**What and for whom**
A driverless machine that scrubs and polishes stone floors in shopping centres. The buyer is a centre operator that runs its own fleet and pays for its repairs. Night crews are short, and marble dulls within weeks if it is missed.

**Volume**
- 300 machines a year.

**Work**
- Path at least 450 mm wide.
- At least 25 kg on the floor under the scrubbing faces, new or worn.
- Picks up its own slurry, also in turns down to 1 m radius.
- At least 20 litres of clean water.
- 3 hours on one charge, drawing 750 W from a 24 V supply.
- Travels at 1 m/s or more.

**Site**
- No taller than 1,200 mm, so that people see over it.
- Passes a 900 mm doorway and turns round within 1,200 mm.
- At most 200 kg with water, for older goods lifts.
- Takes ramps of 1 in 12 and floor lips of 8 mm.
- Indoors; wet, with abrasive slurry and polishing chemicals.

**People**
- Shoppers and staff may be close by. A push of 50 N from ahead must stop it.
- It must never drive down a stair or an escalator.
- To be assessed to IEC 63327.
- One person can push it away when it has no power.

**Upkeep**
- Wheels, battery and suction motor are changed on site with hand tools.
- Tanks can be reached and washed by hand.

**The maker**
An equipment builder with assembly, welding, machining and sheet-metal shops. Its regular suppliers cover castings, extrusions, plastic and rubber mouldings, springs, gears, surface treatment, wiring and electronics.

**Design reasoning**

**Turning inside 1,200 mm**

I plan on 140 kg dry and 26 kg of water, and size the running gear for 175 kg in case harness and hoses run over. On a 1 in 12 ramp that mass pulls back with 175 × 9.81 × 0.083 = 142 N.

The turning circle sets the layout. The machine comes out 877 mm long, with pads in front and a squeegee behind. With the driven axle at the tail, the nose would swing about 780 mm from it and need a circle of 1.55 m. So two 200 mm wheels, 519 mm apart, stand near mid-length and steer by their difference in speed. The farthest point is then a support wheel behind the fully swung squeegee, 496 mm from the centre, which makes a circle of 992 mm.

The 19 kg battery lies over the axle, where it gives grip. Both tanks stand side by side on a shelf above it, high enough to drain by gravity.

Each wheel has a 24 V, 200 W gearmotor with 15 N m rated torque. Two of them push with 2 × 15 / 0.1 = 300 N, twice what the ramp asks, and 105 rpm gives 1.1 m/s. The wheel's load doesn't go through the gearbox: a C45 stub axle runs in two 6004 bearings in an aluminium housing. With 1,000 N on one wheel, 32 mm from the middle of the outer bearing, the 20 mm axle sees 41 MPa.

**25 kg on the floor, and no pull to one side**

One disc of 450 mm would meet the width. At a friction of 0.5 it would also twist the machine with 0.5 × 245 N × 0.15 m = 18 N m, which the wheels would have to fight all night. Two 254 mm pads that turn against each other cancel that, and take 312 mm of length. Side by side at 257 mm they would leave a 3 mm stripe, so I stagger them by 13 degrees. Their tracks then overlap by 3.6 mm and cover 504 mm.

Each pad needs about 0.5 × 137 N × 0.092 m = 6.3 N m; the gearmotors give 8 at 200 rpm.

The deck has to rise and stay level. Columns with sliding bearings would stand in slurry, so I use two parallel links, 180 mm long, with plastic bushes on stainless pins. A self-locking actuator presses the deck down through a 4.5 N/mm spring. Squeezed by 25 mm, the spring adds 112 N to the deck's weight, which makes 275 N, or 28 kg. A load cell under the spring lets the controller follow 10 mm of pad wear. A rigid rod would lose the load in every dip.

**Drying the floor in a curve**

The rear blade sits 388 mm behind the axle. In a 1 m turn a fixed squeegee would be dragged 21 degrees askew, and the water would run to one end. Mine hangs on a king pin and swings up to 30 degrees each way, so the suction stays in the middle. The rear blade spans 722 mm against 504 mm of scrubbing. The bar also rocks 2 degrees each way. Two knobs hold it in slots that are open to the rear, so it slides off for cleaning and breaks away when it snags. A second actuator lifts it by a wire rope, whose slack leaves it free to swing.

The vacuum loads the recovery tank. At 0.1 bar a side of 370 × 399 mm carries 1.5 kN, so that tank gets a 7 mm wall and a moulded tie between its sides.

**Lips and ramps**

The nose stands on a low 50 mm castor, because the bumper and pads leave little room. I estimate 9 kN when it meets a 10 mm lip at full speed. The 6.35 mm base plate shouldn't carry that alone, so a 15.88 mm beam lies on it and is welded to both side walls. Plate, beam and column are S355; the rest of the frame is S235. The two rear castors are sprung, so that they give way at the foot of a ramp and leave the weight on the drive wheels. A sharp foot takes about 16.5 mm, which would use up the travel of a 16 mm castor, so theirs is 20 mm.

**What 300 a year allows**

The frame is laser-cut and bent sheet, placed by tabs, slots and jig bolts, welded and powder coated. Bearing housings, axles and pins are turned.

For the skin, injection moulds of this size make no sense at 300 a year, and flat sheet can't follow a double curve. The front and hood are vacuum-formed ABS; the rear body and tanks are rotomoulded polyethylene. Both processes want large radii and hold only loose tolerances. Polyethylene also grows: 824 mm over 30 K is about 4 mm. So the rear body hangs from its top flange, its foot slides 8 mm either way on sleeves, and hooks behind the front seam keep its flanks in.

Most of what lies in the slurry is stainless, anodised or plastic, or is coated or plated.

**Stopping near people**

The bumper hangs on four acetal glides, and two springs hold it forward with 35 N. After 2 mm a switch opens, at 35 + 2 × 1.84 = 39 N plus friction. That leaves 32 mm to stop in. From 0.3 m/s the relays and brakes take 40 ms, or 12 mm. The brakes then hold 2 × 25 N m / 0.1 m = 500 N, which is 2.9 m/s², and stop it in another 16 mm if the tyres grip. So lidar and cameras must bring it down to 0.3 m/s near anything. Down a 1 in 12 ramp the slope takes 142 N of the 500 and it needs at least 34 mm, so the limit there must be lower.

From 1.1 m/s the same sum gives 256 mm. A tilted sensor in the nose therefore watches the floor about 400 mm ahead of the castor.

A safety controller, separate from the navigation computer, opens the brake supply and takes the torque off the drivers. It also locks reverse, because even 300 mm at 0.1 m/s would press someone who stands unseen behind the squeegee.

**Wiring, building, servicing**

Computer, motor drivers, relays and control board sit on one aluminium panel behind the rear door. Leads run along both side walls and reach the deck in free loops; the suction hose, 495 mm long, hangs in a free bow.

The frame is welded and coated first. Then come drives, castors, deck, squeegee arm, panel, tanks and top plate, then the skin. Whatever wears goes in last, the way it comes out. A wheel passes through its arch behind a cover with two screws. Battery and vacuum motor pass through a rear hatch with four. Sieve and float lift out through the recovery tank's mouth, which is wide enough for an arm. The clean tank has the same neck, since a round mouth of 106 mm would only take a brush. Their covers could be swapped, and the closed one would starve the pump, so the vented one is engraved CLEAN. A lever under the handle opens both brakes by cable.

**Check against the brief**

- Path: met, 504 mm. Water: met, about 25 litres.
- Floor load: met by calculation, 28 kg, held through 10 mm of wear.
- Speed: met, 1.1 m/s.
- Run time: pads 330 W, fan 300, traction 60 and the rest 60 make 750 W. Three hours take 2,250 of 2,560 Wh. Met on paper with a new battery, to be tested; with an eighth of its capacity gone it falls short, so it must be larger or be changed by then.
- Height 1,080 mm, width 726 mm with the squeegee straight, turning circle 992 mm: met.
- Mass: 166 kg planned, 175 kg at the pessimistic end, and 192 kg if the clean tank is refilled over 17 litres of slurry. The last is only 8 kg under the limit, on an estimate: not shown until weighed. If it's over, the slurry must be drained first.
- Ramp of 1 in 12: to be tested. At a sharp foot the rear castors give about 16.5 of their 20 mm; how much weight their springs then leave on the drive wheels has to be measured.
- Lip of 8 mm: missed with this nose castor. It needs a push of 1.08 times its own load, and its 120 kg rating is far below my shock estimate; the next one is to be tested.
- Push of 50 N: not shown on the bumper, missed above it. From straight ahead 39 N leave 11 for friction, to be tested; more would ask for softer springs. Above the bumper's top at 156 mm nothing feels a push: missed until the front shell has a switch too.
- Stairs: missed as long as the nose sensor sees a single spot. The distance suffices only if the tyres grip; to be tested on wet marble, also at a slant.
- Pick-up in turns, pushing by hand and IEC 63327: to be tested.
- Slurry and chemicals: open. Strong acids attack acetal and anodised aluminium, so the buyer must first name his polishing agents.
- Service with hand tools: met, but the battery comes out only after its stop, the muffler and the squeegee's actuator, and the vacuum motor only after the battery.
- Washing by hand: met for the clean tank. Both mouths are at least 146 by 190 mm inside, but the recovery tank's tie leaves a hand only 95 mm above it, beside the inlet pipe, and 120 below to reach the rear; to be tried on a sample, and the tie moved if that's too tight.

Two more needs are missed. The bumper doesn't cover full speed. Nothing looks to the rear: in a tight turn the tail can still swing into someone, and with reverse locked the machine waits at a wall or a drop until someone pulls it back by the handle. Another question to the buyer has no answer yet: the recovery tank stops at about 17 litres, so it may need emptying before the clean water is used up. Unless his crew can do that, the tank must grow.

Next come five changes that the model below doesn't have yet. All five hold up its release.

1. Replace the lidar by a safety-rated scanner, without whose clear field the safety controller allows only 0.3 m/s; it is dearer and larger, so its slot and bracket in the nose have to be laid out anew.
2. Add a tilted floor sensor for each front corner, and set all three as far ahead as the wet-marble test demands.
3. Fit a pressure-sensitive edge across tail and squeegee and round their corners, and unlock reverse only when it works. How it swings with the squeegee and still lets the bar slide off has to be worked out.
4. Lengthen the nose, within the 1,200 mm turning circle, for a larger, sprung castor that bears the shock of a lip and leaves the bumper its full travel.
5. Give the front shell a switch that stops the machine at a push of less than 50 N. How the shell, which is now screwed fast, can yield to it has to be worked out.

design.py (build123d, millimetres) builds the pieces and their assembly, and ends with product, the parts list, where each made piece names the folder of its shop programs. Its other words: bodies: what moves as one, the first standing still; joins: how the copies of a body hold; joints: a tree, each at 0 in the pose drawn; stops: copies that meet at the end of a range; loops: pins that close a linkage; couples: gears, screws, belts and cables; rolls: how it runs on the floor; springs: their two ends; cables: drawn only; order: each copy with the way it comes from, and how far; show: about six seconds of the product at work; along: threaded on before the wire is fixed; carries: the load of its use; yearly: how many are made in a year; spec: the ratings, loads, sizes and flows of such a product; drives: what moves each axis; tools: tool points with their payload; unit: two parts of one bought reducer or screw. Part 1 of 6:

FILE: design.py
"""Autonomous scrubber and polisher for stone floors. The origin is on the floor under the drive axle; it drives toward -y."""
import functools
import math

from build123d import *


X, Y, Z = Vector(1, 0, 0), Vector(0, 1, 0), Vector(0, 0, 1)
SIDES = (-1, 1)
CUT = Mode.SUBTRACT


def sin(angle):
    return math.sin(math.radians(angle))


def cos(angle):
    return math.cos(math.radians(angle))


def tan(angle):
    return math.tan(math.radians(angle))


# Stock gauges, their inner bend radii, and clearance holes
THIN, SHEET, PLATE, THICK, HEAVY, SLAB = 1.9, 3.04, 4.76, 6.35, 12.7, 19.05
BEND_R = {THIN: 2.5, SHEET: 4, PLATE: 6}
PRESS, DOWEL_PRESS, PLASTIC_PRESS = 0.02, 0.03, 0.08  # interference
EDGE_BREAK = 0.4  # on cut edges that a hand meets; it is cut or tumbled, and not drawn
CLEAR = {3: 3.4, 4: 4.5, 5: 5.5, 6: 6.6, 8: 9}
WIDE_HOLE = 7  # for M5 through mouldings and acrylic, which stray and swell
CLINCH = {4: (5.4, 7.9, 2), 5: (6.4, 8.7, 2), 6: (8.7, 11, 4)}  # self-clinching nuts: hole, body and height
LOCK_T, LARGE_WASHER_T, SHIM_T = 2.5, 1, 1
TAB_L, TAB_H, TAB_PLAY = 20, 2.5, 0.15  # tabs in slots place the frame's pieces for welding

# Outer body: (height, nose, half width), and the radii of its plan
BODY_ROWS = [(100, -452, 305), (560, -410, 292), (1020, -358, 270)]
NOSE_R, CHEEK_R, FLANK_R, TAIL_R = 600, 150, 4000, 60
WAIST_Y, REAR_Y = 20, 345
SHELL_WALL, BODY_WALL, SEAM = 3, 4, 1
TRIM_Z, SHELL_Z0, SHELL_Z1, STRIP_Z1 = 212, 234, 958, 976
SEAM_Y0, SEAM_Y1, TRIM_END_Y = -245, -180, -150
TONGUE_FOOT, TONGUE_TOP, TONGUE_Z = 109, 69, 292
RECESS_Z, RECESS_DEPTH, RECESS_LEAN = 570, 28, 6
RECESS_LOW, RECESS_HIGH, RECESS_FOOT, RECESS_TOP = -135, 157, 118, 88
SILL_SLOPE, RECESS_SLOPE = 1.7, 0.8
WINDOW_Z, WINDOW, SLOT = 890, (80, 22), (88, 11)
PANE_T, PANE_LAP = 2, 5
LOW_RIB_Z, LOW_RIB_T, TOP_RIB_T, RIB_INSET = 228, 12, 10, 29
STRIP_WIDTH = 26
BODY_Z0, BODY_Z1, BODY_EDGE_R, BODY_FLANGE = 138, SHELL_Z1 + BODY_WALL, 8, 35
FOOT_SLEEVE, FOOT_HOLE = (10, 20), 12  # the body hangs by its top, and its foot slides 8 up or down on sleeves
FLANK_RIB_BACK, FLANK_RIB_Z, FLANK_RIB_GAP, FLANK_TAB_Z = 16, (250, 935), 2.5, (300, 565)
HOOK_Z, HOOK_BASE, HOOK_FINGER, HOOK_GAP, HOOK_H, HOOK_THICK, HOOK_PLAY = (290, 520, 750), 34, 26, 12, 22, 10, 8  # hold the flanks to those ribs
STEP_Y = (-70, -10)
ARCH_R, ARCH_COVER, ARCH_SCREW_IN, ARCH_GRIP = 112, (101, 240), 12, BODY_WALL + 0.3  # each wheel comes off through an arch, behind a cover with this rear edge and top
HOSE_GAP, HOSE_GAP_Z = (150, 90), 300
DOOR_X, DOOR_Z, DOOR_LAP, DOOR_SCREW_X = 197, (492, 905), 28, 186
FOAM_T, FOAM_GAP, DOOR_SEAL_W = 3, 2, 25  # the gaskets of door and screen, free and squeezed
DOOR_FACE = FOAM_GAP + THIN
LOUVRE_Z, LOUVRE, LOUVRE_CUT, LOUVRE_PITCH, LOUVRE_T, LOUVRE_DEEP = (600, 760), 150, 116, 136, 3, 24  # air comes in low and leaves high
HATCH_TOP, HATCH_GAP, HATCH_SCREW_Z = 428, (3, 8), (200, 405)  # battery and vacuum motor come out through the hatch
HANDLE_Y, HANDLE_Z, HANDLE_D, HANDLE_L = 380, 932, 22, 512
RELEASE_X, RELEASE_PIVOT, RELEASE_ARM, RELEASE_SWING = -105, (5, -28), 22, 25  # the lever that opens both brakes
CLAMP_GAP, CLAMP_TOP, CLAMP_SCREWS = 1.5, 16, [(0, s * 16) for s in SIDES]  # its clamp on the handle
BOWDEN_AT, BOWDEN_HOLE, BOWDEN_PITCH = (-153, REAR_Y, 917), 18, 6
PORT_X, PORT_Z, PORT_HOLE = (150, -70, -150), 465, 32
DRAIN_AT, SOCKET_AT, FILTER_AT = ((x, REAR_Y, PORT_Z) for x in PORT_X)
DUMP_OUT, DUMP_TAIL, CUFF_D, CUFF_Z, CUFF_EAR = 24, 45, 34, 868, 32  # the dump hose hangs on the door

# Hood and lid
HOOD_RISE, HOOD_NOSE_IN, HOOD_SIDE_IN, HOOD_REAR_IN, HOOD_CHEEK_R = 100, 34, 14, 8, 215
RIDGE_Y, RIDGE_Z, RIDGE_R, HOOD_EDGE_R = 35, 1080, 90, 7
LID_SLOPE, CONSOLE_SLOPE = 9, 18
LID_Y, LID_L, LID_HALF, LID_T, LID_NOSE_R, LID_CHEEK_R = -20, 314, 243, 6, 560, 185
LID_GAP, LID_REAR_GAP, LID_OPEN, FINGER_NOTCH = 2.5, 8, 110, (86, 12)
WELL_Z, WELL_DRAFT, WELL_EDGE_R = 996, 2, 4.5
PIVOT_BACK, PIVOT_DOWN, LID_BRACKET_X, EAR_T = 35, 14.5, 198, 8
STANDOFF_X, STANDOFF_Y, BUFFER_AT, BUFFER_H = 222, (-100, -62), (70, -291), 25
SCREEN_BACK, SCREEN_CUT, SCREEN_HOLES = 150, (236, 152), (250, 130)
BUTTON_X, BUTTON_BACK, BUTTON_HOLE = 185, 232, 22.3
HOOD_RIB_Y, HOOD_RIB_SCREW = -100, (60, 327)
WELL_DRAIN_Y, WELL_DRAIN_HOLE, WELL_DRAIN_L, SPILL_AT = -283, 9, 21, (-80, -105)  # a hose leads spilt water from the well to the floor

# Frame
BASE_Z, BASE_HALF, BASE_REAR, BASE_NOSE_Y, BASE_NOSE_R, WHEEL_GAP = 150, 284, 332, 28, 444, 100
BASE_TOP = BASE_Z + THICK
DECK_OPENING, TOWER_WAY, HOSE_NOTCH_Y = (182, -298, -140), (56, -308), 222
BEAM_T, BEAM_HALF, BEAM_Y, BEAM_LEDGE, BEAM_PLUG, TOE_Z = 15.88, 64, (-335, -215), 4, 16, 176  # a beam ties the nose castor to toes of the walls, for the 9 kN of a 10 sill at full speed
BEAM_TOP = BASE_TOP + BEAM_T
APRON_T, APRON_HALF, APRON_GROOVE_R, APRON_GROOVE = 6, 200, (408, 420), (7.938, 3)  # the glossy cover in the lidar's slot, and its grooves' diameter and depth
APRON_REAR, APRON_NOTCH, APRON_SCREW = -312, ((38, -401), (66, -354)), (53, -363)
WALL_X, WALL_FRONT, WALL_FLANGE, WALL_FLANGE_Z = 205, -285, 30, (175, 944)
WALL_OUT, WALL_TOP, WALL_REAR = WALL_X + SHEET, SHELL_Z1 - SHEET, REAR_Y - BODY_WALL
WALL_WINDOWS = [(-200, -85, 195, 410), (-55, 105, 230, 410), (135, 300, 195, 410), (-250, -95, 595, 910), (-65, 85, 595, 910), (150, 300, 595, 910)]
SHELF_Z, SHELF_REAR, SHELF_LIP, TANK_LIP = 548, 272, 28, 45
WALL_TAB_Y, SHELF_TAB_Y, CHEEK_TAB_Y, CHEEK_TAB_L, WALL_SLOT, JIG_Y = (-200, 230), (-150, 210), 60, 12, 4.5, 130
SHELF_UNDER = SHELF_Z - SHEET
LUG_AT, LUG_SIZE, DRIVER_HOLE = (268, -258), (70, 40), 12
TOP_HALF, TOP_INSET, TOP_SCREW_Y = 256, 10, (-170, 100, 250)
CABLE_HOLE, LEAD_HOLE, MOTOR_LEAD_AT = 30, 7, (182, 90)  # beside the battery's way out
SHELF_WAY_AT, SHELF_WAY, MAST_WAY_Y, MAST_WAY = (108, 200), (160, 80, 15), -280, (60, 30, 8)
TIE_Y, TIE_Z, TIE_OUT, TIE_HOLE = (60, -70, -255), 420, 14, 5
HANGER_HALF, HANGER_HOLE, STEADY_Z, STEADY_SCREW_Z, NOSE_COLUMN = 14, 6.2, 335, 529, (42, 5)

# Bumper
BUMPER_Y, BUMPER_R, BUMPER_ANGLE, BUMPER_Z, BUMPER_CORNER_R, FACING_T = -5, 470, 44.5, (52, 156), 30, 20
BUMPER_INNER = BUMPER_R - FACING_T - SHEET
BUMPER_STROKE, BUMPER_SWAY, GLIDE_AT = 34, 8, ((95, -390), (238, -272))
GLIDE_D, GLIDE_STEM, GLIDE_WASHER_T, GLIDE_PLAY = 36, 14, 1.5, 0.8  # the play takes up the base plate's scatter and its powder coat
GLIDE_BORE, GLIDE_L = 9, 20  # a steel sleeve of these sizes takes the screw's pull
BRACKET_TOP = BASE_Z - GLIDE_PLAY - GLIDE_WASHER_T
BUMPER_SPRING_D, BUMPER_WIRE, BUMPER_SPRING_L, BUMPER_SPRING_FREE, BUMPER_COILS = 20, 1.6, 62, 81, 10  # 0.92 N/mm: 17 N each at rest, 49 N at the end
FIN_X, FIN_Z, FIN_L, FIN_TONGUE = 40, 125, 10, (12, 15)  # the springs' seats
FIN_Y = BUMPER_Y - math.sqrt(BUMPER_INNER ** 2 - (FIN_X + SHEET / 2) ** 2) + FIN_L
SWITCH_ROLLER, SWITCH_ROLLER_D, SWITCH_HOLES, SWITCH_T = (12.9, 12.35), 4.8, ((-11.1, 5.15), (11.1, -5.15)), 10.3  # V3: it operates 20.7 from its far hole, and is held in to 19.9
SWITCH_SLOTS, SWITCH_SET, SWITCH_PLATE = ((222, -306), (234, -327)), 2, (213, 268, -340, -294)  # slots set each switch by 2 each way
DROP_AT, NOSE_DROP_AT, NOSE_DROP_TILT, DROP_ARM_Z = (273, -292), (-83, -396, 217), 30, 201  # the nose sensor sees the floor 400 ahead of the castor
DROP_TEACH, NOSE_DROP_TEACH = 172, 536  # taught switching distances: the floor lies at 132 and 416, so steps of 40 and 60 trip them and a 1:12 ramp does not

# Traction: sizes along a drive's axis count outward from the gearbox's face
WHEEL_D, WHEEL_W, WHEEL_RATIO = 200, 50, 25
HOUSING_D, HOUSING_FLANGE_D, HOUSING_PCD, FLANGE_AT, FLANGE_T, HOUSING_L = 88, 120, 104, 50, 10, 79
GEARBOX_D, GEARBOX_PCD, PILOT_D, GEARBOX_L, MOTOR_SHAFT_D = 80, 70, 50, 58, 14
WHEEL_MOTOR_L, BRAKE_L, ENCODER_L, PAD_MOTOR_L = 62, 25, 13, 110
RELEASE_R, RELEASE_BACK = 32, 5.5  # where the cable pulls a brake's release ring
GEARBOX_X = WALL_OUT + THICK - FLANGE_AT
AXLE_D, BEARING_D, BEARING_W, SPACER_L, SEAL_D, SEAL_W = 20, 42, 12, 14, 40, 7  # 6004 bearings and a 25 x 40 x 7 seal
AXLE_START, AXLE_SHOULDER, WHEEL_HUB_L, KEY_L, KEY_W, KEY_DEPTH = 5, 31, 34, 25, 6, 3.5  # DIN 6885 key
BEARING_AT = (AXLE_SHOULDER, AXLE_SHOULDER + BEARING_W + SPACER_L)
WHEEL_HUB_AT = BEARING_AT[1] + BEARING_W + SPACER_L
AXLE_END, KEY_AT, COUPLING_SLOT = WHEEL_HUB_AT + WHEEL_HUB_L - 1, WHEEL_HUB_AT + 16, (5, 27)
REAR_CASTOR_AT, NOSE_CASTOR_Y = (150, 162), -388
REAR_CASTOR = dict(d=75, w=25, h=BASE_Z - HEAVY, plate=(77, 67), t=2.5, holes=(61.5, 51.5), hole=8.2, trail=30, hub=27, axle=8, race=50, race_h=9)
NOSE_CASTOR = dict(d=50, w=28, h=70, plate=(50, 75), t=3, holes=(35, 60), hole=6.2, trail=20, hub=30, axle=6, race=48, race_h=8)
ROCKER_AT, ROCKER_STOP_R, ROCKER_SWING = (18, -66), 26, 22  # the rear castors' sprung arm gives 20 for ramps and sills; a sharp 1:12 foot takes 16.5

# Pad deck: the pads are staggered, so that their tracks overlap
PAD_PITCH, STAGGER, PADS_Y, DECK_Y, PAD_D, PAD_T, PAD_RATIO = 257, 13, -220, -230, 254, 20, 15  # 10 inch floor pads
HOLDER_D, HOLDER_T, DISC_MOUNT_R, WATER_R, DRIVE_PLATE_D = 246, 10, 60, 92, 146
MOUNT_D, MOUNT_H, MOUNT_STUD = 20, 20, 8
DRIVE_PLATE_Z = PAD_T + HOLDER_T + MOUNT_H
HUB_FACE = DRIVE_PLATE_Z + THICK
HUB_L, HUB_BOSS_D, HUB_PILOT_D, HUB_FLANGE_D, HUB_FLANGE_T = 32, 40, 30, 84, 10
MAGNET_R, MAGNET_D, MAGNET_T, DRIVE_PIN_D, DRIVE_PIN_L, PAD_KEY_AT = 31, 15, 5, 6, 16, 23
DECK_Z, DECK_R, GUARD_R, GUARD_Z, GUARD_ANGLE, SKIRT_T, SKIRT_Z = 83, 137, 131, 48, 150, 3, (4, 70)
DECK_TOP = DECK_Z + THICK
SKIRT_SCREW_Z, SKIRT_SCREW_ANGLES, NOZZLE_ANGLE = 61, (-140, -85, -30, 30, 85, 140), 218
SKIRT_RISE, SKIRT_SLEEVE, SKIRT_WASHER_T = 12, (8, 5), 1.2  # the skirts ride up as the pads wear
LINK_L, LINK_DROP, LINK_H, LINK_RISE, LINK_BRIDGE, POST_Y, POST_Z = 180, 9, 22, 36, (-88, -34), -102, (190, 270)
TOWER_PIN_Y = POST_Y - LINK_L * cos(LINK_DROP)
TOWER_PIN_Z = tuple(z - LINK_L * sin(LINK_DROP) for z in POST_Z)
CHEEK_IN, PIN_D, BUSH_D, BUSH_L, BUSH_FLANGE, END_PLAY = 40, 10, 12, 7, 1, 0.2
LINK_IN = CHEEK_IN + PLATE + END_PLAY + SHIM_T + BUSH_FLANGE  # shims are chosen to suit the bent channels
TOWER_FRONT, TOWER_SCREWS = -301, [(s * 20, DECK_Y + y) for s in SIDES for y in (-54, 28)]
GUIDE_Z, GUIDE_FLANGE_T, GUIDE_SPIGOT_D, STEM_D = DECK_TOP + THICK, 6, 19, 14
STEM_PLAY = 0.2  # the stem still slides where the guide's pressed spigot closes its bore
SOCKET_D, SEAT_D, SPRING_PILOT_D, SPRING_PILOT_L = 30, 40, 28, 6
SPRING_D, SPRING_WIRE, SPRING_L, SPRING_FREE, SPRING_COILS = 36, 3.5, 112, 137, 8.5  # 4.5 N/mm: 112 N, and with the deck's weight 275 N on the pads
FLOAT_UP, FLOAT_DOWN, DECK_LIFT, PAD_WEAR, PLUNGER_EYE = 5, 15, 55, 10, 27
CELL_Z, CELL_T = GUIDE_Z + GUIDE_FLANGE_T, 8  # the load cell under the spring
PLUNGER_Z = CELL_Z + CELL_T + SPRING_L
ACTUATOR_SHUT, ACTUATOR_OUT, ACTUATOR_TUBE_D, ACTUATOR_ROD_D, EYE_PIN_D, HANGER_IN = 180, 60, 30, 20, 6, 10.3
ROD_PIN_Z = PLUNGER_Z + PLUNGER_EYE
ACTUATOR_Z = ROD_PIN_Z + ACTUATOR_SHUT + ACTUATOR_OUT

# Squeegee
KING_Y, KING_D, KING_BUSH_D, SWING = 115, 16, 18, 30
YOKE_W, YOKE_L, YOKE_H, YOKE_NOSE, YOKE_REACH, STOP_PIN_D, STOP_PIN_L, STOP_PIN_IN = 40, 70, 65, 18, 34, 8, 24, 14
KING_PLAY = 0.5  # above and below the yoke, whose bar stock and welded king plate stray by 0.85 at worst
YOKE_Z = BASE_Z - HEAVY - KING_PLAY - BUSH_FLANGE - YOKE_H
ARM_PIVOT = (0, KING_Y + YOKE_REACH, 88)
ARM_IN, ARM_LIFT, ROPE_Y, ROPE_HOLE_Y, ROPE_SLACK, KNOB_AT = YOKE_W / 2 + END_PLAY + SHIM_T + BUSH_FLANGE, 11, 248, 228, 20, (62, 316)
ROLL_Y, ROLL_L, ROLL_Z, ROLL_BLOCK_Z, ROLL, ROLL_STOP_IN = 247, 40, 84, (66, 111), 2, 10  # the bar rocks 2 degrees each way to follow the floor
PITCH_SCREW_Y, PITCH_SCREW_Z, PITCH_SET = (256, 278), 101, 1.5  # slots set the bar's pitch by 4 degrees each way
CARRIER_Y = ROLL_Y + ROLL_L + BUSH_FLANGE + END_PLAY
CARRIER_HALF, CARRIER_WING_Y = 50, (303, 309)  # the carrier's wings sweep back from its upright, clear of the rear castors at full swing
BLADE_H, BLADE_T, BAND_Z, BAR_HALF = 50, 3, 14, 350
REAR_ARC, FRONT_ARC = (-205, 590), (-411, 750)  # centre and radius of the bar's faces
REAR_BLADE_ANGLE, FRONT_BLADE_ANGLE, BAND_SHORT = 37.5, 28.7, 1.2
REAR_BAND_SCREWS, FRONT_BAND_SCREWS, BAND_SCREW_Z = (6, 19.5, 33), (3.5, 14, 24), 40
BAND_INSERT_D, BAND_INSERT_L, BAND_INSERT_SUNK = 8, 8, 0.4  # the bands' screws run in key-locked stainless inserts
BAR_SCREWS = [(s * x, y) for s in SIDES for x, y in ((130, 349), (258, 309))]
SUCTION_Y, SUCTION_D, SUCTION_WALL, SUCTION_Z, SUCTION_L = 362, 32, 1.5, 10, 90  # for 32 mm hose
ROLLER_AT, ROLLER_D, ROLLER_T, ROLLER_SHOULDER = (318, 250), 90, 27, 40
ROLLER_HUB = 2  # under a roller, so low that its stud passes under the body when the lifted bar swings and rocks
TRAIL_TAB_X, TRAIL_Y, TRAIL_D, TRAIL_SHOULDER, TRAIL_SET = 257, 361, 50, 16, 4  # slots set the wheels' height as the blades wear
BLADE_BEND = 3  # the squeegee's weight bends its blades by this much, and its wheels then bear
TRAIL_Z = TRAIL_D / 2 + BLADE_BEND
SQUEEGEE_TOP = BLADE_H + PLATE

# Tanks and water
TANK_X, TANK_Y, TANK_SIZE, TANK_R, TANK_WALL = 100, -93, (190, 370, 399), 20, 5  # 25 litres clean, 17 dirty; foam holds them 8 or more from the frame, as mouldings stray by 4
FLUTE_R, FLUTE_DEPTH, FLUTE_Z = 40, 7, (95, 195, 295)
COVER_RING_T, COVER_RING_SQUEEZE = 4, 1
DIRTY_WALL, KISS_AT, KISS, KISS_R, KISS_DRAFT = 7, (35, 215), (30, 150), 12, 3  # a kiss-off ties the recovery tank's sides: 3.5 MPa and 1.5 of bow at 0.1 bar
WASH_Y, WASH_NECK, WASH_H, WASH_ROOT_R, SHOULDER_R = -63, (160, 204, 45), 55, 5, 9  # each tank's mouth takes an arm and a hose; sieve and float lift out through the recovery tank's
WASH_WAY = (WASH_NECK[0] + 10, WASH_NECK[1] + 10, WASH_NECK[2] + 5)
TANK_FALL, RAIL_X, RAIL_Y = 2.5, 65, (-160, -60)  # its floor falls to the drain, on two rails
SIEVE_D, SIEVE_Z, CAGE_FOOT = 70, (-95, 24), 14
SPIGOT_L, COUPLING_L, COUPLING_WALL, COUPLING_GRIP = 16, 30, 3.5, 1  # sieve and float cage push onto their pipes by rubber couplings
STANDPIPE_AT, STANDPIPE_D, STANDPIPE_L, FOOT_D, FOOT_T, FOOT_TOP = (-33, -19), 40, 305, 60, 8, 24
INLET_AT, INLET_L, ELBOW_R, DOWN_PIPE_Z, PIPE_WALL = (18, 360), 392, 32, 500, 3  # welded pipe runs to below the electrics, where the hose goes on
PIPE_CLIP_D, PIPE_CLIP_T, PIPE_CLIP_EAR = 36.4, 2, 28
DOWN_PIPE_Y = SHELF_REAR + PIPE_CLIP_D / 2
DRAIN_HOLE_AT, DRAIN_D, DRAIN_L, DRAIN_TAIL = (PORT_X[0] - TANK_X, 151), 25, 65, 30  # for 25 mm hose
OUTLET_AT, OUTLET_HOLE, OUTLET_L = (-60, 148), 14, 24  # for 8 mm hose
FLOAT_RISE, TANK_PAD, TANK_CUSHION, TANK_SPACER = 30, (280, 20, 12), (140, 20, 12), (12, 200, 45)
TANK_GAP, LIP_CUSHION_Z, PANEL_CUSHION_Z, TOP_CUSHION_Y = 8, 582, 640, -28
SHELF_FRONT = TANK_Y - TANK_SIZE[1] / 2 - TANK_GAP
FAN_TOP, FAN_D, FAN_H, FAN_LUG_R, GASKET_D, GASKET_T = 534, 145, 59, 86, 80, 9
FAN_AT = (TANK_X + STANDPIPE_AT[0], TANK_Y + STANDPIPE_AT[1])
CRADLE_Z = FAN_TOP - FAN_H - MOUNT_H
HORN_D, HORN_OFFSET, HORN_Z, HORN_L, HORN_ANGLE = 32, 52, 30, 95, 9  # the fan's one outlet, for 32 mm hose
MUFFLER_AT, MUFFLER_D, MUFFLER_H, MUFFLER_EAR_R, MUFFLER_EAR_T, EXHAUST_HOLE = (72, 178), 70, 180, 45, 4, 40  # it blows at the floor
WATER_Z, WATER_OUT, TWIN_PORTS = 468, 45, 11  # height and reach of the ports
WATER_UNITS = {"Pump": (-130, 90), "Valve": (-232, 40)}  # place along the wall, length

# Electrics
BATTERY, BATTERY_Y, STRAP_W, STRAP_SCREW_X = (320, 170, 235), 12, 90, 184
BATTERY_PLAY, STOP_SCREW_AT = 1, (70, 116)  # with its stop off, the battery slides out rearward under the strap
BATTERY_REAR = BATTERY_Y + BATTERY[1] / 2 + 0.3
PANEL_Y, PANEL_Z, PANEL_FLANGE, PANEL_SCREW_BACK, PANEL_SCREW_Z = 100, (552, 948), 32, 20, (585, 750, 915)
PANEL_SHIM_T, PANEL_SHIM_W = 1.52, 22  # the panel goes in with this play a side, and shims of a gauge to suit fill it
PANEL_FACE = PANEL_Y + SHEET
UNITS = {  # on the panel: x, z, width, height, depth
    "Computer": (-100, 878, 150, 115, 50), "Converter": (40, 890, 44, 70, 28),
    "Wheel driver": (-108, 635, 130, 90, 36), "Pad driver": (55, 635, 130, 90, 36),
    "Safety relay": (25, 755, 48, 120, 55), "Distribution block": (105, 730, 60, 72, 32), "Brake relay": (105, 806, 36, 44, 40), "Precharge relay": (170, 880, 24, 64, 40),
    "Main fuse": (165, 801, 24, 64, 30), "Contactor": (165, 700, 24, 76, 55), "Precharge contactor": (165, 599, 24, 64, 55), "Speaker": (25, 835, 36, 36, 22)}
CONTACTOR_SOCKETS = {"in": (0, 20), "out": (0, -20), "coil": (0, 0)}
RELAY_SOCKETS = [("speed", "brake relay", "precharge relay"), ("signal", "button", "reset"), ("watchdog", "charger", "supply"), ("nose drop", "precharge coil", "coil"),
                 ("left drop", "right drop", "wheel sto"), ("left bumper", "right bumper", "pad sto")]
DRIVER_SOCKETS = {"supply": (38, 36), "minus": (22, 36), "bus in": (-56, 36), "bus out": (56, 36), "sto": (6, 36), "brakes": (-10, 36), "speed": (-26, 36), "left": (-12, -36), "right": (54, -36)}
SOCKETS = {  # on the units' faces
    "Computer": {"supply": (64, 46), "screen": (45, 46), "low camera": (0, 46), "camera": (-20, 46), "speaker": (64, -47), "bus": (31, -47), "lidar": (-50, -47)},
    "Converter": {"in": (10, -25), "out": (0, 25)}, "Wheel driver": DRIVER_SOCKETS, "Pad driver": DRIVER_SOCKETS,
    "Safety relay": {name: (15 * (k - 1), 47 - 19 * j) for j, names in enumerate(RELAY_SOCKETS) for k, name in enumerate(names)}, "Main fuse": {"in": (0, 20), "tap": (0, 0), "out": (0, -20)},
    "Contactor": {"in": (0, 26), "coil": (0, 9), "tap": (0, -9), "out": (0, -26)}, "Precharge contactor": CONTACTOR_SOCKETS, "Precharge relay": CONTACTOR_SOCKETS, "Speaker": {"in": (0, 0)},
    "Brake relay": {"coil": (-9, 11), "in": (9, 11), "left": (-9, -11), "right": (9, -11)},
    "Distribution block": {"switched": (20, -26), "live": (20, 27), "minus": (20, 10), "precharge": (20, -8), "fan": (0, -26), "converter": (0, 27), "relay": (-20, 27), "board": (-20, 10),
                           "wheels": (-20, -8), "wheels minus": (-20, -26), "pads": (0, 10), "pads minus": (0, -8)}}
SOCKET_SIZE = (12, 3)
UNIT_EAR, UNIT_EAR_T = 12, 3
BOARD_AT, BOARD, BOARD_R, BOARD_STANDOFF = (-105, 750), (170, 110, 1.6), 3, 10
BOARD_HOLE, BOARD_HOLES = 3.2, [(-80, -50), (9, -50), (80, -50), (-80, 50), (1, 50), (80, 50)]
BOARD_PLUGS = {  # on the control board
    "Supply": (-62, -44), "Deck actuator": (-34, -44), "Squeegee actuator": (-6, -44), "Pump": (18, -44), "Valve": (34, -44), "Fan": (50, -44), "Drives": (66, -44),
    "Key": (-66, 44), "Stop": (-52, 44), "Computer": (-36, 44), "Light": (-20, 44), "Watchdog": (12, 44),
    "Recovery level": (50, 44), "Clean level": (64, 44), "Deck load": (72, -16)}
LEVEL_AT, LEVEL_D, LEVEL_NOSE = ((-100, 573), (105, 860)), 30, 7  # the upper switch stops the fan 65 below its intake, before the float does
LEVEL_EAR = LEVEL_D / 2 + 9  # from the switch's axis to its screws
LIDAR_Y, LIDAR_Z, LIDAR_W, LIDAR_H = -364, 208, 76, 48
LIDAR_FOOT, LIDAR_SCREW = (62, -352), (50, -341)
MAST_Y, MAST_HALF, CAMERA = -334, 46, (90, 25, 25)


# Places

def at(point, way=Z, across=None):
    """A place whose z axis runs along way."""
    return Location(Plane(origin=point, x_dir=across, z_dir=way))


def ring(radius, count, first=0):
    return [(radius * cos(first + k * 360 / count), radius * sin(first + k * 360 / count)) for k in range(count)]


def grid(wide, long):
    return [(s * wide / 2, t * long / 2) for s in SIDES for t in SIDES]


def spot(place, x=0, y=0, z=0):
    return (place * Pos(x, y, z)).position


def row(z):
    """Nose and half width of the body at a height."""
    weights = [math.prod((z - b[0]) / (a[0] - b[0]) for b in BODY_ROWS if b is not a) for a in BODY_ROWS]
    return [sum(w * r[k] for w, r in zip(weights, BODY_ROWS)) for k in (1, 2)]


def seam_y(z):
    return SEAM_Y0 + (z - SHELL_Z0) * (SEAM_Y1 - SEAM_Y0) / (SHELL_Z1 - SHELL_Z0)


def flank(y, z):
    """A point on the inside of the rear body's right flank."""
    return Vector(row(z)[1] - FLANK_R + math.sqrt((FLANK_R - BODY_WALL) ** 2 - (y - WAIST_Y) ** 2), y, z)


def hook_place(s, z):
    """On a flank, with x forward along it and y inward."""
    y = seam_y(z) + FLANK_RIB_BACK + HOOK_PLAY
    front, rear, low, high = (Vector(s * p.X, p.Y, p.Z) for p in (flank(y, z), flank(y + HOOK_BASE, z), flank(y, z - 5), flank(y, z + 5)))
    ahead = (front - rear).normalized()
    up = high - low - ahead * (high - low).dot(ahead)
    return at(front, up * -s, ahead)


def arch_cover_place(s):
    """Flat against the inside of a flank, with x along it and y up; the left one is turned over."""
    front, rear, low = (Vector(s * p.X, p.Y, p.Z) for p in (flank(STEP_Y[0], ARCH_COVER[1]), flank(ARCH_COVER[0], ARCH_COVER[1]), flank(ARCH_COVER[0], BODY_Z0)))
    way = (rear - front).cross(rear - low).normalized()
    return at(rear - way * (s * SHEET / 2), way, rear - front)


FLIP = Rot(180, 0, 0)
RECESS = Plane((0, row(RECESS_Z)[0] + RECESS_DEPTH, RECESS_Z), X, (0, -cos(RECESS_LEAN), sin(RECESS_LEAN)))
CEILING = RECESS.location * Pos(0, RECESS_HIGH + RECESS_SLOPE * RECESS_DEPTH / 2, RECESS_DEPTH / 2) * Rot(math.degrees(math.atan2(1, RECESS_SLOPE)), 0, 0)
LID = at((0, LID_Y, RIDGE_Z - (RIDGE_Y - LID_Y) * tan(LID_SLOPE)), (0, -sin(LID_SLOPE), cos(LID_SLOPE)), X)
LID_PIVOT = spot(LID, 0, -PIVOT_BACK, -PIVOT_DOWN)
CONSOLE = at((0, RIDGE_Y, RIDGE_Z), (0, sin(CONSOLE_SLOPE), cos(CONSOLE_SLOPE)), X)
SCREEN = CONSOLE * Pos(0, SCREEN_BACK, 0)
STOP_BUTTON, KEY_SWITCH = (CONSOLE * Pos(s * BUTTON_X, BUTTON_BACK, 0) for s in SIDES)
DRIVES = [at((s * GEARBOX_X, 0, WHEEL_D / 2), s * X, Z) for s in SIDES]
SPINDLES = [Pos(0, PADS_Y, 0) * Rot(0, 0, STAGGER + 90 - s * 90) * Pos(PAD_PITCH / 2, 0, 0) for s in SIDES]
NOZZLES = [spindle * Rot(0, 0, NOZZLE_ANGLE) * Pos(WATER_R, 0, DECK_TOP) for spindle in SPINDLES]
PAD_MOTORS = [spindle * Pos(0, 0, DECK_TOP) * FLIP for spindle in SPINDLES]
REAR_CASTORS = [at((s * REAR_CASTOR_AT[0], REAR_CASTOR_AT[1], REAR_CASTOR["h"]), Z, -Y) for s in SIDES]
NOSE = at((0, NOSE_CASTOR_Y, NOSE_CASTOR["h"]), Z, -Y)
LINKS = [Pos(0, POST_Y, z) * Rot(LINK_DROP, 0, 0) for z in POST_Z]
ACTUATORS = [at((0, DECK_Y, ACTUATOR_Z), -Z, Y), at((0, ROPE_Y, ACTUATOR_Z), -Z, Y)]
BUMPER = Pos(0, BUMPER_Y, 0) * Rot(0, 0, -90)
GLIDES = [Pos(s * x, y, BRACKET_TOP) for s in SIDES for x, y in GLIDE_AT]
FINS = [at((s * FIN_X, FIN_Y + BUMPER_SPRING_L, FIN_Z), -X, -Y) for s in SIDES] + [at((s * FIN_X, FIN_Y, FIN_Z), -X, Y) for s in SIDES]
SWITCH_AT = (GLIDE_AT[1][0] + SWITCH_ROLLER[0], GLIDE_AT[1][1] - (GLIDE_D + SWITCH_ROLLER_D) / 2 - SWITCH_ROLLER[1])
SWITCHES = [Pos(s * SWITCH_AT[0], SWITCH_AT[1], BASE_TOP + PLATE + SWITCH_T / 2) * Rot(0, 90 + s * 90, 0) for s in SIDES]
DROP_SENSORS = [Pos(s * DROP_AT[0], DROP_AT[1], BASE_Z) for s in SIDES] + [Pos(NOSE_DROP_AT) * Rot(NOSE_DROP_TILT - 90, 0, 0) * Rot(0, 0, 90)]
SEAM_LEAN = math.degrees(math.atan2(SEAM_Y1 - SEAM_Y0, SHELL_Z1 - SHELL_Z0))
FLANK_RIBS = [Pos(0, SEAM_Y0 + FLANK_RIB_BACK, SHELL_Z0) * Rot(90 - SEAM_LEAN, 0, 0) * Rot(0, 90 - s * 90, 0) for s in SIDES]
HOOKS = [hook_place(s, z) for s in SIDES for z in HOOK_Z]
ARCH_COVERS = [arch_cover_place(s) for s in SIDES]
ARCH_SCREWS = [(x, -ARCH_SCREW_IN) for x in (STEP_Y[0] - ARCH_COVER[0] + ARCH_SCREW_IN, -ARCH_SCREW_IN)]
LOUVRES = [at((0, REAR_Y + DOOR_FACE, z), Y, -X) for z in LOUVRE_Z]
RELEASE = Pos(RELEASE_X, HANDLE_Y, HANDLE_Z)
CUFF = Pos(DRAIN_AT[0], REAR_Y + DUMP_OUT, CUFF_Z)
SHELF_WAYS, TOP_WAY = [Pos(s * SHELF_WAY_AT[0], SHELF_WAY_AT[1], SHELF_UNDER) for s in SIDES], Pos(0, MAST_WAY_Y, WALL_TOP)
CLEAN_TANK, DIRTY_TANK = (Pos(s * TANK_X, TANK_Y, SHELF_Z) for s in SIDES)
MOUTHS = [vessel * Pos(0, WASH_Y, TANK_SIZE[2]) for vessel in (CLEAN_TANK, DIRTY_TANK)]
NECK_WAYS = [Pos(mouth.position.X, mouth.position.Y, WALL_TOP) for mouth in MOUTHS]
RAILS = [DIRTY_TANK * at((s * RAIL_X, 0, 0), X, Y) for s in SIDES]
STANDPIPE = DIRTY_TANK * Pos(*STANDPIPE_AT)
INLET = at((TANK_X + INLET_AT[0], DOWN_PIPE_Y - ELBOW_R, SHELF_Z + INLET_AT[1]), -Y, X)
DOWN_PIPE = Pos(INLET.position.X, DOWN_PIPE_Y, DOWN_PIPE_Z)
PIPE_CLIP = Pos(INLET.position.X, DOWN_PIPE_Y, STEADY_SCREW_Z)
FAN = Pos(*FAN_AT, FAN_TOP - FAN_H)
HORN = Rot(0, 0, HORN_ANGLE) * at((HORN_OFFSET, 0, HORN_Z), Y, X)
MUFFLER = Pos(*MUFFLER_AT, BASE_TOP) * Rot(0, 0, -45)
WATER = {name: at((-WALL_X, y, WATER_Z), X, Y) for name, (y, _) in WATER_UNITS.items()}
PANEL = {name: at((x, PANEL_FACE, z), Y, -X) for name, (x, z, *_) in UNITS.items()}
CONTROL_BOARD = at((BOARD_AT[0], PANEL_Y + BOARD_STANDOFF, BOARD_AT[1]), Y, -X)
LEVEL_SENSORS = [at((x, PANEL_FACE, z), Y, -X) for x, z in LEVEL_AT]
LIDAR = Pos(0, LIDAR_Y, LIDAR_Z)
CAMERAS = [at((0, MAST_Y, WINDOW_Z), -Y, X), CEILING * Pos(0, 0, -CAMERA[2] - 9)]
REAR_BLADE, FRONT_BLADE = (Pos(0, y, 0) * Rot(0, 0, 90) for y, _ in (REAR_ARC, FRONT_ARC))
ROLLERS = [Pos(s * ROLLER_AT[0], ROLLER_AT[1], SQUEEGEE_TOP) for s in SIDES]
TRAIL_TABS = [at((s * TRAIL_TAB_X, TRAIL_Y, TRAIL_Z), s * X, Z) for s in SIDES]
TRAIL_WHEELS = [tab * Pos(0, 0, SHIM_T) for tab in TRAIL_TABS]
ROLL_PIN, ROLL_STOP = (at((0, CARRIER_Y, z), Y, Z) for z in (ROLL_Z, PITCH_SCREW_Z))
LID_PINS = [at((s * LID_BRACKET_X, LID_PIVOT.Y, LID_PIVOT.Z), -s * X, Z) for s in SIDES]
KNOBS = [(s * KNOB_AT[0], KNOB_AT[1]) for s in SIDES]
SENSOR_HOLES = [(s * LEVEL_EAR, 0) for s in SIDES]
BODY_TOP_SCREWS = [Pos(s * x, y, BODY_Z1) for s in SIDES for x, y in ((246, -130), (246, 170), (120, 321))]
BODY_FOOT_SCREWS = [Pos(s * x, y, BASE_Z - FOOT_SLEEVE[1]) * FLIP for s in SIDES for x, y in ((276, 150), (225, 322))]
EAR_AT = 1.6  # behind a plain washer
STRIP_SCREWS = [(s * x, y) for s in SIDES for x, y in ((105, -338), (236, -258))]
STANDOFFS = [(s * STANDOFF_X, y) for s in SIDES for y in STANDOFF_Y]
BUFFERS = [(s * BUFFER_AT[0], BUFFER_AT[1]) for s in SIDES]
LINK_PINS = [at((0, y, z), X, Z) for y, heights in ((POST_Y, POST_Z), (TOWER_PIN_Y, TOWER_PIN_Z)) for z in heights]
ARM_PIN = at(ARM_PIVOT, X, Z)
EYE_PINS = [at((0, y, z), X, Z) for y, z in ((DECK_Y, ROD_PIN_Z), (DECK_Y, ACTUATOR_Z), (ROPE_Y, ACTUATOR_Z))]
LINK_CLIP, ARM_CLIP = (inner + BUSH_L - BUSH_FLANGE + SHIM_T + END_PLAY for inner in (LINK_IN, ARM_IN))
EYE_CLIP = HANGER_IN + PLATE + END_PLAY


def both_ends(pin, reach):
    return [pin * end * Pos(0, 0, reach) for end in (FLIP, Pos())]


def radial(place, radius, angles, z, way=1):
    return [place * Rot(0, 0, angle) * at((radius, 0, z), way * X, Z) for angle in angles]


def raised(where, z):
    return [place * Pos(0, 0, z) for place in where]


def unit_holes(name):
    wide, high = UNITS[name][2:4]
    return grid(wide + UNIT_EAR, high - 20) if wide > 100 else [(s * (wide + UNIT_EAR) / 2, 0) for s in SIDES]


WHEEL_ENDS, HUB_ENDS = raised(DRIVES, AXLE_END + 1), [s * Pos(0, 0, DRIVE_PLATE_Z) * FLIP for s in SPINDLES]
PLUNGER_END, KING_END = [Pos(0, DECK_Y, DECK_Z - FLOAT_UP) * FLIP], [Pos(0, KING_Y, BASE_TOP)]
SKIRT_SCREWS = [p for s in SPINDLES for p in radial(s, GUARD_R + SHEET, SKIRT_SCREW_ANGLES, SKIRT_SCREW_Z)]
HOOD_RIB_SCREWS = [Pos(s * HOOD_RIB_SCREW[0], HOOD_RIB_SCREW[1], WALL_TOP) * FLIP for s in SIDES]
CUFF_SCREW = [CUFF * at((-CUFF_EAR, DOOR_FACE - DUMP_OUT, 0), Y)]
LOUVRE_SCREWS = [louvre * Pos(*p) for louvre in LOUVRES for p in grid(LOUVRE_PITCH, LOUVRE_PITCH)]
SWITCH_SCREWS = [Pos(s * x, y, BASE_TOP + PLATE) for s in SIDES for x, y in SWITCH_SLOTS]
BAND_HOLES = radial(REAR_BLADE, REAR_ARC[1], [s * a for s in SIDES for a in REAR_BAND_SCREWS], BAND_SCREW_Z) + radial(FRONT_BLADE, FRONT_ARC[1], [s * a for s in SIDES for a in FRONT_BAND_SCREWS], BAND_SCREW_Z, -1)

# Every small standard part: what it holds, its kind, and its places (left side first). Screws and studs that have no lock washer or lock nut get thread glue,
# but those of the blades, the door, the hatch and the arch covers are greased
FIXINGS = {
    "gearbox": ("Screw M6x70", [d * Pos(*p, FLANGE_AT + FLANGE_T) for d in DRIVES for p in ring(GEARBOX_PCD / 2, 4, 45)]),
    "axle housing": ("Screw M6x16", [d * Pos(*p, FLANGE_AT + FLANGE_T) for d in DRIVES for p in ring(HOUSING_PCD / 2, 4, 45)]),
    "wheel washer": ("End washer", WHEEL_ENDS),
    "wheel lock": ("Lock washer", raised(WHEEL_ENDS, PLATE)),
    "wheel": ("Button screw M8x20", raised(WHEEL_ENDS, PLATE + LOCK_T)),
    "rear castor": ("Button screw M8x12", [c * Pos(*p, -REAR_CASTOR["t"]) * FLIP for c in REAR_CASTORS for p in grid(*REAR_CASTOR["holes"])]),
    "nose castor": ("Button screw M6x10", [NOSE * Pos(*p, -NOSE_CASTOR["t"]) * FLIP for p in grid(*NOSE_CASTOR["holes"])]),
    "glide sleeve": ("Glide sleeve", GLIDES),
    "bumper": ("Button screw M6x25", raised(GLIDES, GLIDE_L)),
    "bumper switch": ("Screw M3x14", [Pos(spot(switch, *p) + Z * SWITCH_T / 2) for switch in SWITCHES for p in SWITCH_HOLES]),
    "switch washer": ("Washer M4", SWITCH_SCREWS),
    "switch plate": ("Button screw M4x12", raised(SWITCH_SCREWS, 0.8)),
    "drop sensor": ("Button screw M4x12", [sensor * Pos(0, s * 10, THICK) for sensor in DROP_SENSORS[:2] for s in SIDES]),
    "nose sensor": ("Button screw M4x8", [DROP_SENSORS[2] * Pos(0, s * 10, SHEET) for s in SIDES]),
    "lead sleeve": ("Lead sleeve", [Pos(place.position.X, place.position.Y, BASE_TOP) for place in DROP_SENSORS[:2]]),
    "pad motor": ("Screw M6x16", [m * Pos(*p, THICK) for m in PAD_MOTORS for p in ring(GEARBOX_PCD / 2, 4, 45)]),
    "hub cone": ("Hub cone", HUB_ENDS),
    "hub lock": ("Lock washer", raised(HUB_ENDS, PLATE)),
    "hub": ("Button screw M8x20", raised(HUB_ENDS, PLATE + LOCK_T)),
    "magnet": ("Magnet", [s * Pos(*p, HUB_FACE) for s in SPINDLES for p in ring(MAGNET_R, 3, 60)]),
    "drive pin": ("Drive pin", [s * Pos(*p, HUB_FACE + HUB_FLANGE_T - DRIVE_PIN_L) for s in SPINDLES for p in ring(MAGNET_R, 3)]),
    "disc mount": ("Rubber mount", [s * Pos(*p, DRIVE_PLATE_Z) * FLIP for s in SPINDLES for p in ring(DISC_MOUNT_R, 4, 45)]),
    "holder": ("Countersunk screw M6x16", [s * Pos(*p, PAD_T) * FLIP for s in SPINDLES for p in ring(DISC_MOUNT_R, 4, 45)]),
    "skirt sleeve": ("Skirt sleeve", SKIRT_SCREWS),
    "skirt washer": ("Skirt washer", raised(SKIRT_SCREWS, SKIRT_SLEEVE[1])),
    "skirt": ("Button screw M4x16", raised(SKIRT_SCREWS, SKIRT_SLEEVE[1] + SKIRT_WASHER_T)),
    "skirt nut": ("Lock nut M4", [p for s in SPINDLES for p in radial(s, GUARD_R - 0.05, SKIRT_SCREW_ANGLES, SKIRT_SCREW_Z, -1)]),
    "tower": ("Screw M6x16", [Pos(*p, DECK_Z) * FLIP for p in TOWER_SCREWS]),
    "plunger washer": ("End washer", PLUNGER_END),
    "plunger lock": ("Lock washer", raised(PLUNGER_END, PLATE)),
    "plunger": ("Button screw M8x20", raised(PLUNGER_END, PLATE + LOCK_T)),
    "link bush": ("Pivot bush", [p * FLIP for k in (0, 2, 1, 3) for p in both_ends(LINK_PINS[k], LINK_IN)]),
    "arm bush": ("Pivot bush", [p * FLIP for p in both_ends(ARM_PIN, ARM_IN)]),
    "link shim": ("Pivot shim", [p * FLIP for pin in LINK_PINS for p in both_ends(pin, CHEEK_IN + PLATE + SHIM_T)]),
    "arm shim": ("Pivot shim", [p * FLIP for p in both_ends(ARM_PIN, YOKE_W / 2 + SHIM_T)]),
    "link clip": ("Pivot clip", [p for pin in LINK_PINS for p in both_ends(pin, LINK_CLIP)]),
    "arm clip": ("Pivot clip", both_ends(ARM_PIN, ARM_CLIP)),
    "eye clip": ("Eye clip", [p for pin in EYE_PINS for p in both_ends(pin, EYE_CLIP)]),
    "king pin": ("Countersunk screw M8x20", KING_END),
    "roll lock": ("Lock washer", raised([ROLL_PIN], PLATE)),
    "roll pin": ("Button screw M8x20", raised([ROLL_PIN], PLATE + LOCK_T)),
    "pitch washer": ("Washer M6", [at((s * (ARM_IN + PLATE), y, PITCH_SCREW_Z), s * X) for s in SIDES for y in PITCH_SCREW_Y]),
    "pitch": ("Screw M6x16", [at((s * (ARM_IN + PLATE + EAR_AT), y, PITCH_SCREW_Z), s * X) for s in SIDES for y in PITCH_SCREW_Y]),
    "trail shim": ("Trail shim", TRAIL_TABS),
    "knob nut": ("Weld nut M8", [Pos(*p, BLADE_H) * FLIP for p in KNOBS]),
    "band insert": ("Band insert", raised(BAND_HOLES, -BAND_INSERT_SUNK)),
    "rear band": ("Button screw M5x12", raised(BAND_HOLES[:6], BLADE_T + THIN)),
    "front band": ("Button screw M5x12", raised(BAND_HOLES[6:], BLADE_T + THIN)),
    "squeegee bar": ("Button screw M5x12", [Pos(*p, SQUEEGEE_TOP) for p in BAR_SCREWS]),
    "battery": ("Button screw M6x10", [Pos(x, BATTERY_Y + y, BASE_TOP + 2 * THIN) for x, y in grid(2 * STRAP_SCREW_X, STRAP_W - 30)]),

    "battery stop": ("Button screw M6x10", [Pos(s * STOP_SCREW_AT[0], STOP_SCREW_AT[1], BASE_TOP + SHEET) for s in SIDES]),
    "fan mount": ("Rubber mount", [FAN * Pos(*p, -MOUNT_H) for p in ring(FAN_LUG_R, 3)]),
    "fan": ("Button screw M6x10", [FAN * Pos(*p, 3) for p in ring(FAN_LUG_R, 3)]),
    "cradle": ("Screw M6x12", [at((WALL_X - SHEET, FAN_AT[1] + y, CRADLE_Z + 28), -X) for y in (-77, -58, 58, 77)]),
    "muffler": ("Button screw M5x10", [MUFFLER * Pos(s * MUFFLER_EAR_R, 0, MUFFLER_EAR_T) for s in SIDES]),
    "pipe clip": ("Button screw M5x10", [PIPE_CLIP * at((PIPE_CLIP_EAR, PIPE_CLIP_T - PIPE_CLIP_D / 2, 0), Y)]),
    "cuff clip": ("Button screw M4x12", raised(CUFF_SCREW, UNIT_EAR_T)),
    "cuff clip nut": ("Lock nut M4", [place * FLIP for place in raised(CUFF_SCREW, -THIN)]),
    "louvre": ("Button screw M4x12", raised(LOUVRE_SCREWS, LOUVRE_T)),
    "louvre nut": ("Lock nut M4", [place * FLIP for place in raised(LOUVRE_SCREWS, -THIN)]),
    "release": ("Button screw M5x30", [RELEASE * Pos(*p, CLAMP_TOP) for p in CLAMP_SCREWS]),
    "water unit": ("Button screw M4x10", [place * Pos(0, s * 36, UNIT_EAR_T) for place in WATER.values() for s in SIDES]),
    "panel": ("Button screw M5x10", [at((s * WALL_OUT, PANEL_Y + PANEL_SCREW_BACK, z), s * X) for s in SIDES for z in PANEL_SCREW_Z]),
    "unit": ("Button screw M4x10", [PANEL[name] * Pos(*p, UNIT_EAR_T) for name in UNITS for p in unit_holes(name)]),
    "level sensor": ("Button screw M4x10", [sensor * Pos(*p, UNIT_EAR_T) for sensor in LEVEL_SENSORS for p in SENSOR_HOLES]),
    "board standoff": ("Board standoff", [CONTROL_BOARD * Pos(*p, -BOARD_STANDOFF) for p in BOARD_HOLES]),
    "board": ("Screw M3x6", [CONTROL_BOARD * Pos(*p, BOARD[2]) for p in BOARD_HOLES]),
    "lidar": ("Button screw M4x8", [LIDAR * at((x, LIDAR_W / 2 + SHEET, LIDAR_H / 2 + z), Y) for x, z in grid(50, 24)]),
    "lidar bracket": ("Button screw M5x10", [Pos(s * LIDAR_SCREW[0], LIDAR_SCREW[1], BEAM_TOP + SHEET) for s in SIDES]),
    "apron": ("Button screw M5x16", [Pos(s * APRON_SCREW[0], APRON_SCREW[1], BEAM_TOP + APRON_T) for s in SIDES]),
    "camera": ("Screw M3x6", [CAMERAS[0] * Pos(s * 22.5, 0, -SHEET) * FLIP for s in SIDES] + [CAMERAS[1] * at((s * 22.5, -CAMERA[1] / 2 - SHEET, CAMERA[2] / 2), -Y) for s in SIDES]),
    "mast": ("Button screw M5x10", [Pos(s * 28, MAST_Y + 22, SHELL_Z1) for s in SIDES]),
    "top plate": ("Button screw M5x10", [Pos(s * STANDOFF_X, y, SHELL_Z1) for s in SIDES for y in TOP_SCREW_Y]),
    "hood standoff": ("Hood standoff", [Pos(*p, SHELL_Z1) for p in STANDOFFS]),
    "stop standoff": ("Hood standoff", [Pos(*p, SHELL_Z1) for p in BUFFERS]),
    "rib insert": ("Insert M5", [Pos(*p, WALL_TOP) for p in STRIP_SCREWS]),
    "strip": ("Button screw M5x30", [Pos(*p, STRIP_Z1) for p in STRIP_SCREWS]),
    "low insert": ("Insert M5", [Pos(s * LUG_AT[0], LUG_AT[1], LOW_RIB_Z) * FLIP for s in SIDES]),
    "low rib": ("Button screw M5x16", [Pos(s * LUG_AT[0], LUG_AT[1], LOW_RIB_Z - THICK) * FLIP for s in SIDES]),
    "body washer": ("Large washer", BODY_TOP_SCREWS + BODY_FOOT_SCREWS),
    "body top": ("Button screw M5x12", raised(BODY_TOP_SCREWS, LARGE_WASHER_T)),
    "foot sleeve": ("Foot sleeve", [place * FLIP for place in BODY_FOOT_SCREWS]),
    "body foot": ("Button screw M5x30", raised(BODY_FOOT_SCREWS, LARGE_WASHER_T)),
    "hood insert": ("Insert M5", raised(HOOD_RIB_SCREWS, WALL_TOP - BODY_Z1)),
    "hood rib": ("Button screw M5x16", HOOD_RIB_SCREWS),
    "door": ("Button screw M5x16", [at((s * DOOR_SCREW_X, REAR_Y + DOOR_FACE, z), Y) for s in SIDES for z in (DOOR_Z[0] + 14, sum(DOOR_Z) / 2, DOOR_Z[1] - 14)]),
    "hatch": ("Button screw M5x12", [at((s * DOOR_SCREW_X, REAR_Y, z), Y) for s in SIDES for z in HATCH_SCREW_Z]),
    "arch cover": ("Button screw M5x12", [place * Pos(*p) * Rot(0, 90 - s * 90, 0) * Pos(0, 0, SHEET / 2 + ARCH_GRIP) for s, place in zip(SIDES, ARCH_COVERS) for p in ARCH_SCREWS]),
    "handle": ("Screw M6x50", [at((s * DOOR_SCREW_X, HANDLE_Y, HANDLE_Z), Y) for s in SIDES]),
    "screen": ("Button screw M4x10", [SCREEN * Pos(*p, -SHELL_WALL) * FLIP for p in grid(*SCREEN_HOLES)]),
    "hood": ("Screw M6x16", [Pos(*p, WELL_Z + SHEET) for p in STANDOFFS]),
    "lid washer": ("Washer M8", [pin * Pos(0, 0, z) for z in (0, EAR_AT + EAR_T) for pin in LID_PINS]),
    "lid nut": ("Flange nut M6", [pin * Pos(0, 0, -SHEET) * FLIP for pin in LID_PINS]),
    "roller nut": ("Flange nut M6", [axle * Pos(0, 0, -PLATE) * FLIP for axle in ROLLERS + TRAIL_TABS]),
    "steady": ("Button screw M5x10", [at((s * 18, SHELF_REAR + SHEET, STEADY_SCREW_Z), Y) for s in SIDES]),
    "wheel key": ("Key", [d * at((AXLE_D / 2 - KEY_DEPTH, 0, KEY_AT), X, Z) for d in DRIVES]),
    "pad key": ("Key", [m * at((AXLE_D / 2 - KEY_DEPTH, 0, PAD_KEY_AT), X, Z) for m in PAD_MOTORS]),
    "king bush": ("King bush", [Pos(0, KING_Y, YOKE_Z) * FLIP, Pos(0, KING_Y, YOKE_Z + YOKE_H)]),
    "roll bush": ("King bush", [at((0, ROLL_Y, ROLL_Z), -Y), at((0, ROLL_Y + ROLL_L, ROLL_Z), Y)]),
    "grommet": ("Grommet", [Pos(s * MOTOR_LEAD_AT[0], MOTOR_LEAD_AT[1], BASE_Z) for s in SIDES]),
    "tie": ("Cable tie", [at((s * WALL_X, y, TIE_Z), -s * X, Z) for s in SIDES for y in TIE_Y]),
    "lid spring": ("Wave washer", [pin * Pos(0, 0, 2 * EAR_AT + EAR_T + 0.15) for pin in LID_PINS]),
}

# Screws that end in 3 mm sheet run into clinch nuts on its far side: the thread, and what lies between the head and that sheet
CLINCHED = {"water unit": (4, UNIT_EAR_T), "unit": (4, UNIT_EAR_T), "level sensor": (4, UNIT_EAR_T), "panel": (5, SHEET + PANEL_SHIM_T), "mast": (5, SHEET), "top plate": (5, SHEET), "steady": (5, SHEET), "pipe clip": (5, PIPE_CLIP_T),
            "body top": (5, LARGE_WASHER_T + BODY_WALL), "door": (5, DOOR_FACE + BODY_WALL), "hatch": (5, BODY_WALL), "arch cover": (5, ARCH_GRIP), "handle": (6, HANDLE_Y - WALL_REAR), "hood standoff": (6, SHEET), "stop standoff": (6, 0), "cradle": (6, SHEET), "fan mount": (6, 0)}
FIXINGS |= {f"{job} nut": (f"Clinch nut M{d}", [place * Pos(0, 0, -grip - SHEET) * FLIP for place in FIXINGS[job][1]]) for job, (d, grip) in CLINCHED.items()}


def places(kind):
    return [place for name, group in FIXINGS.values() if name == kind for place in group]


def fixings(job, side=None):
    """The names of the copies that do one job; side 0 or 1 gives the left or right half."""
    kind, group = FIXINGS[job]
    before = sum(len(g) for name, g in list(FIXINGS.values())[:list(FIXINGS).index(job)] if name == kind)
    names = [f"{kind}-{before + k + 1}" for k in range(len(group))]
    return names if side is None else names[side * len(names) // 2:(side + 1) * len(names) // 2]
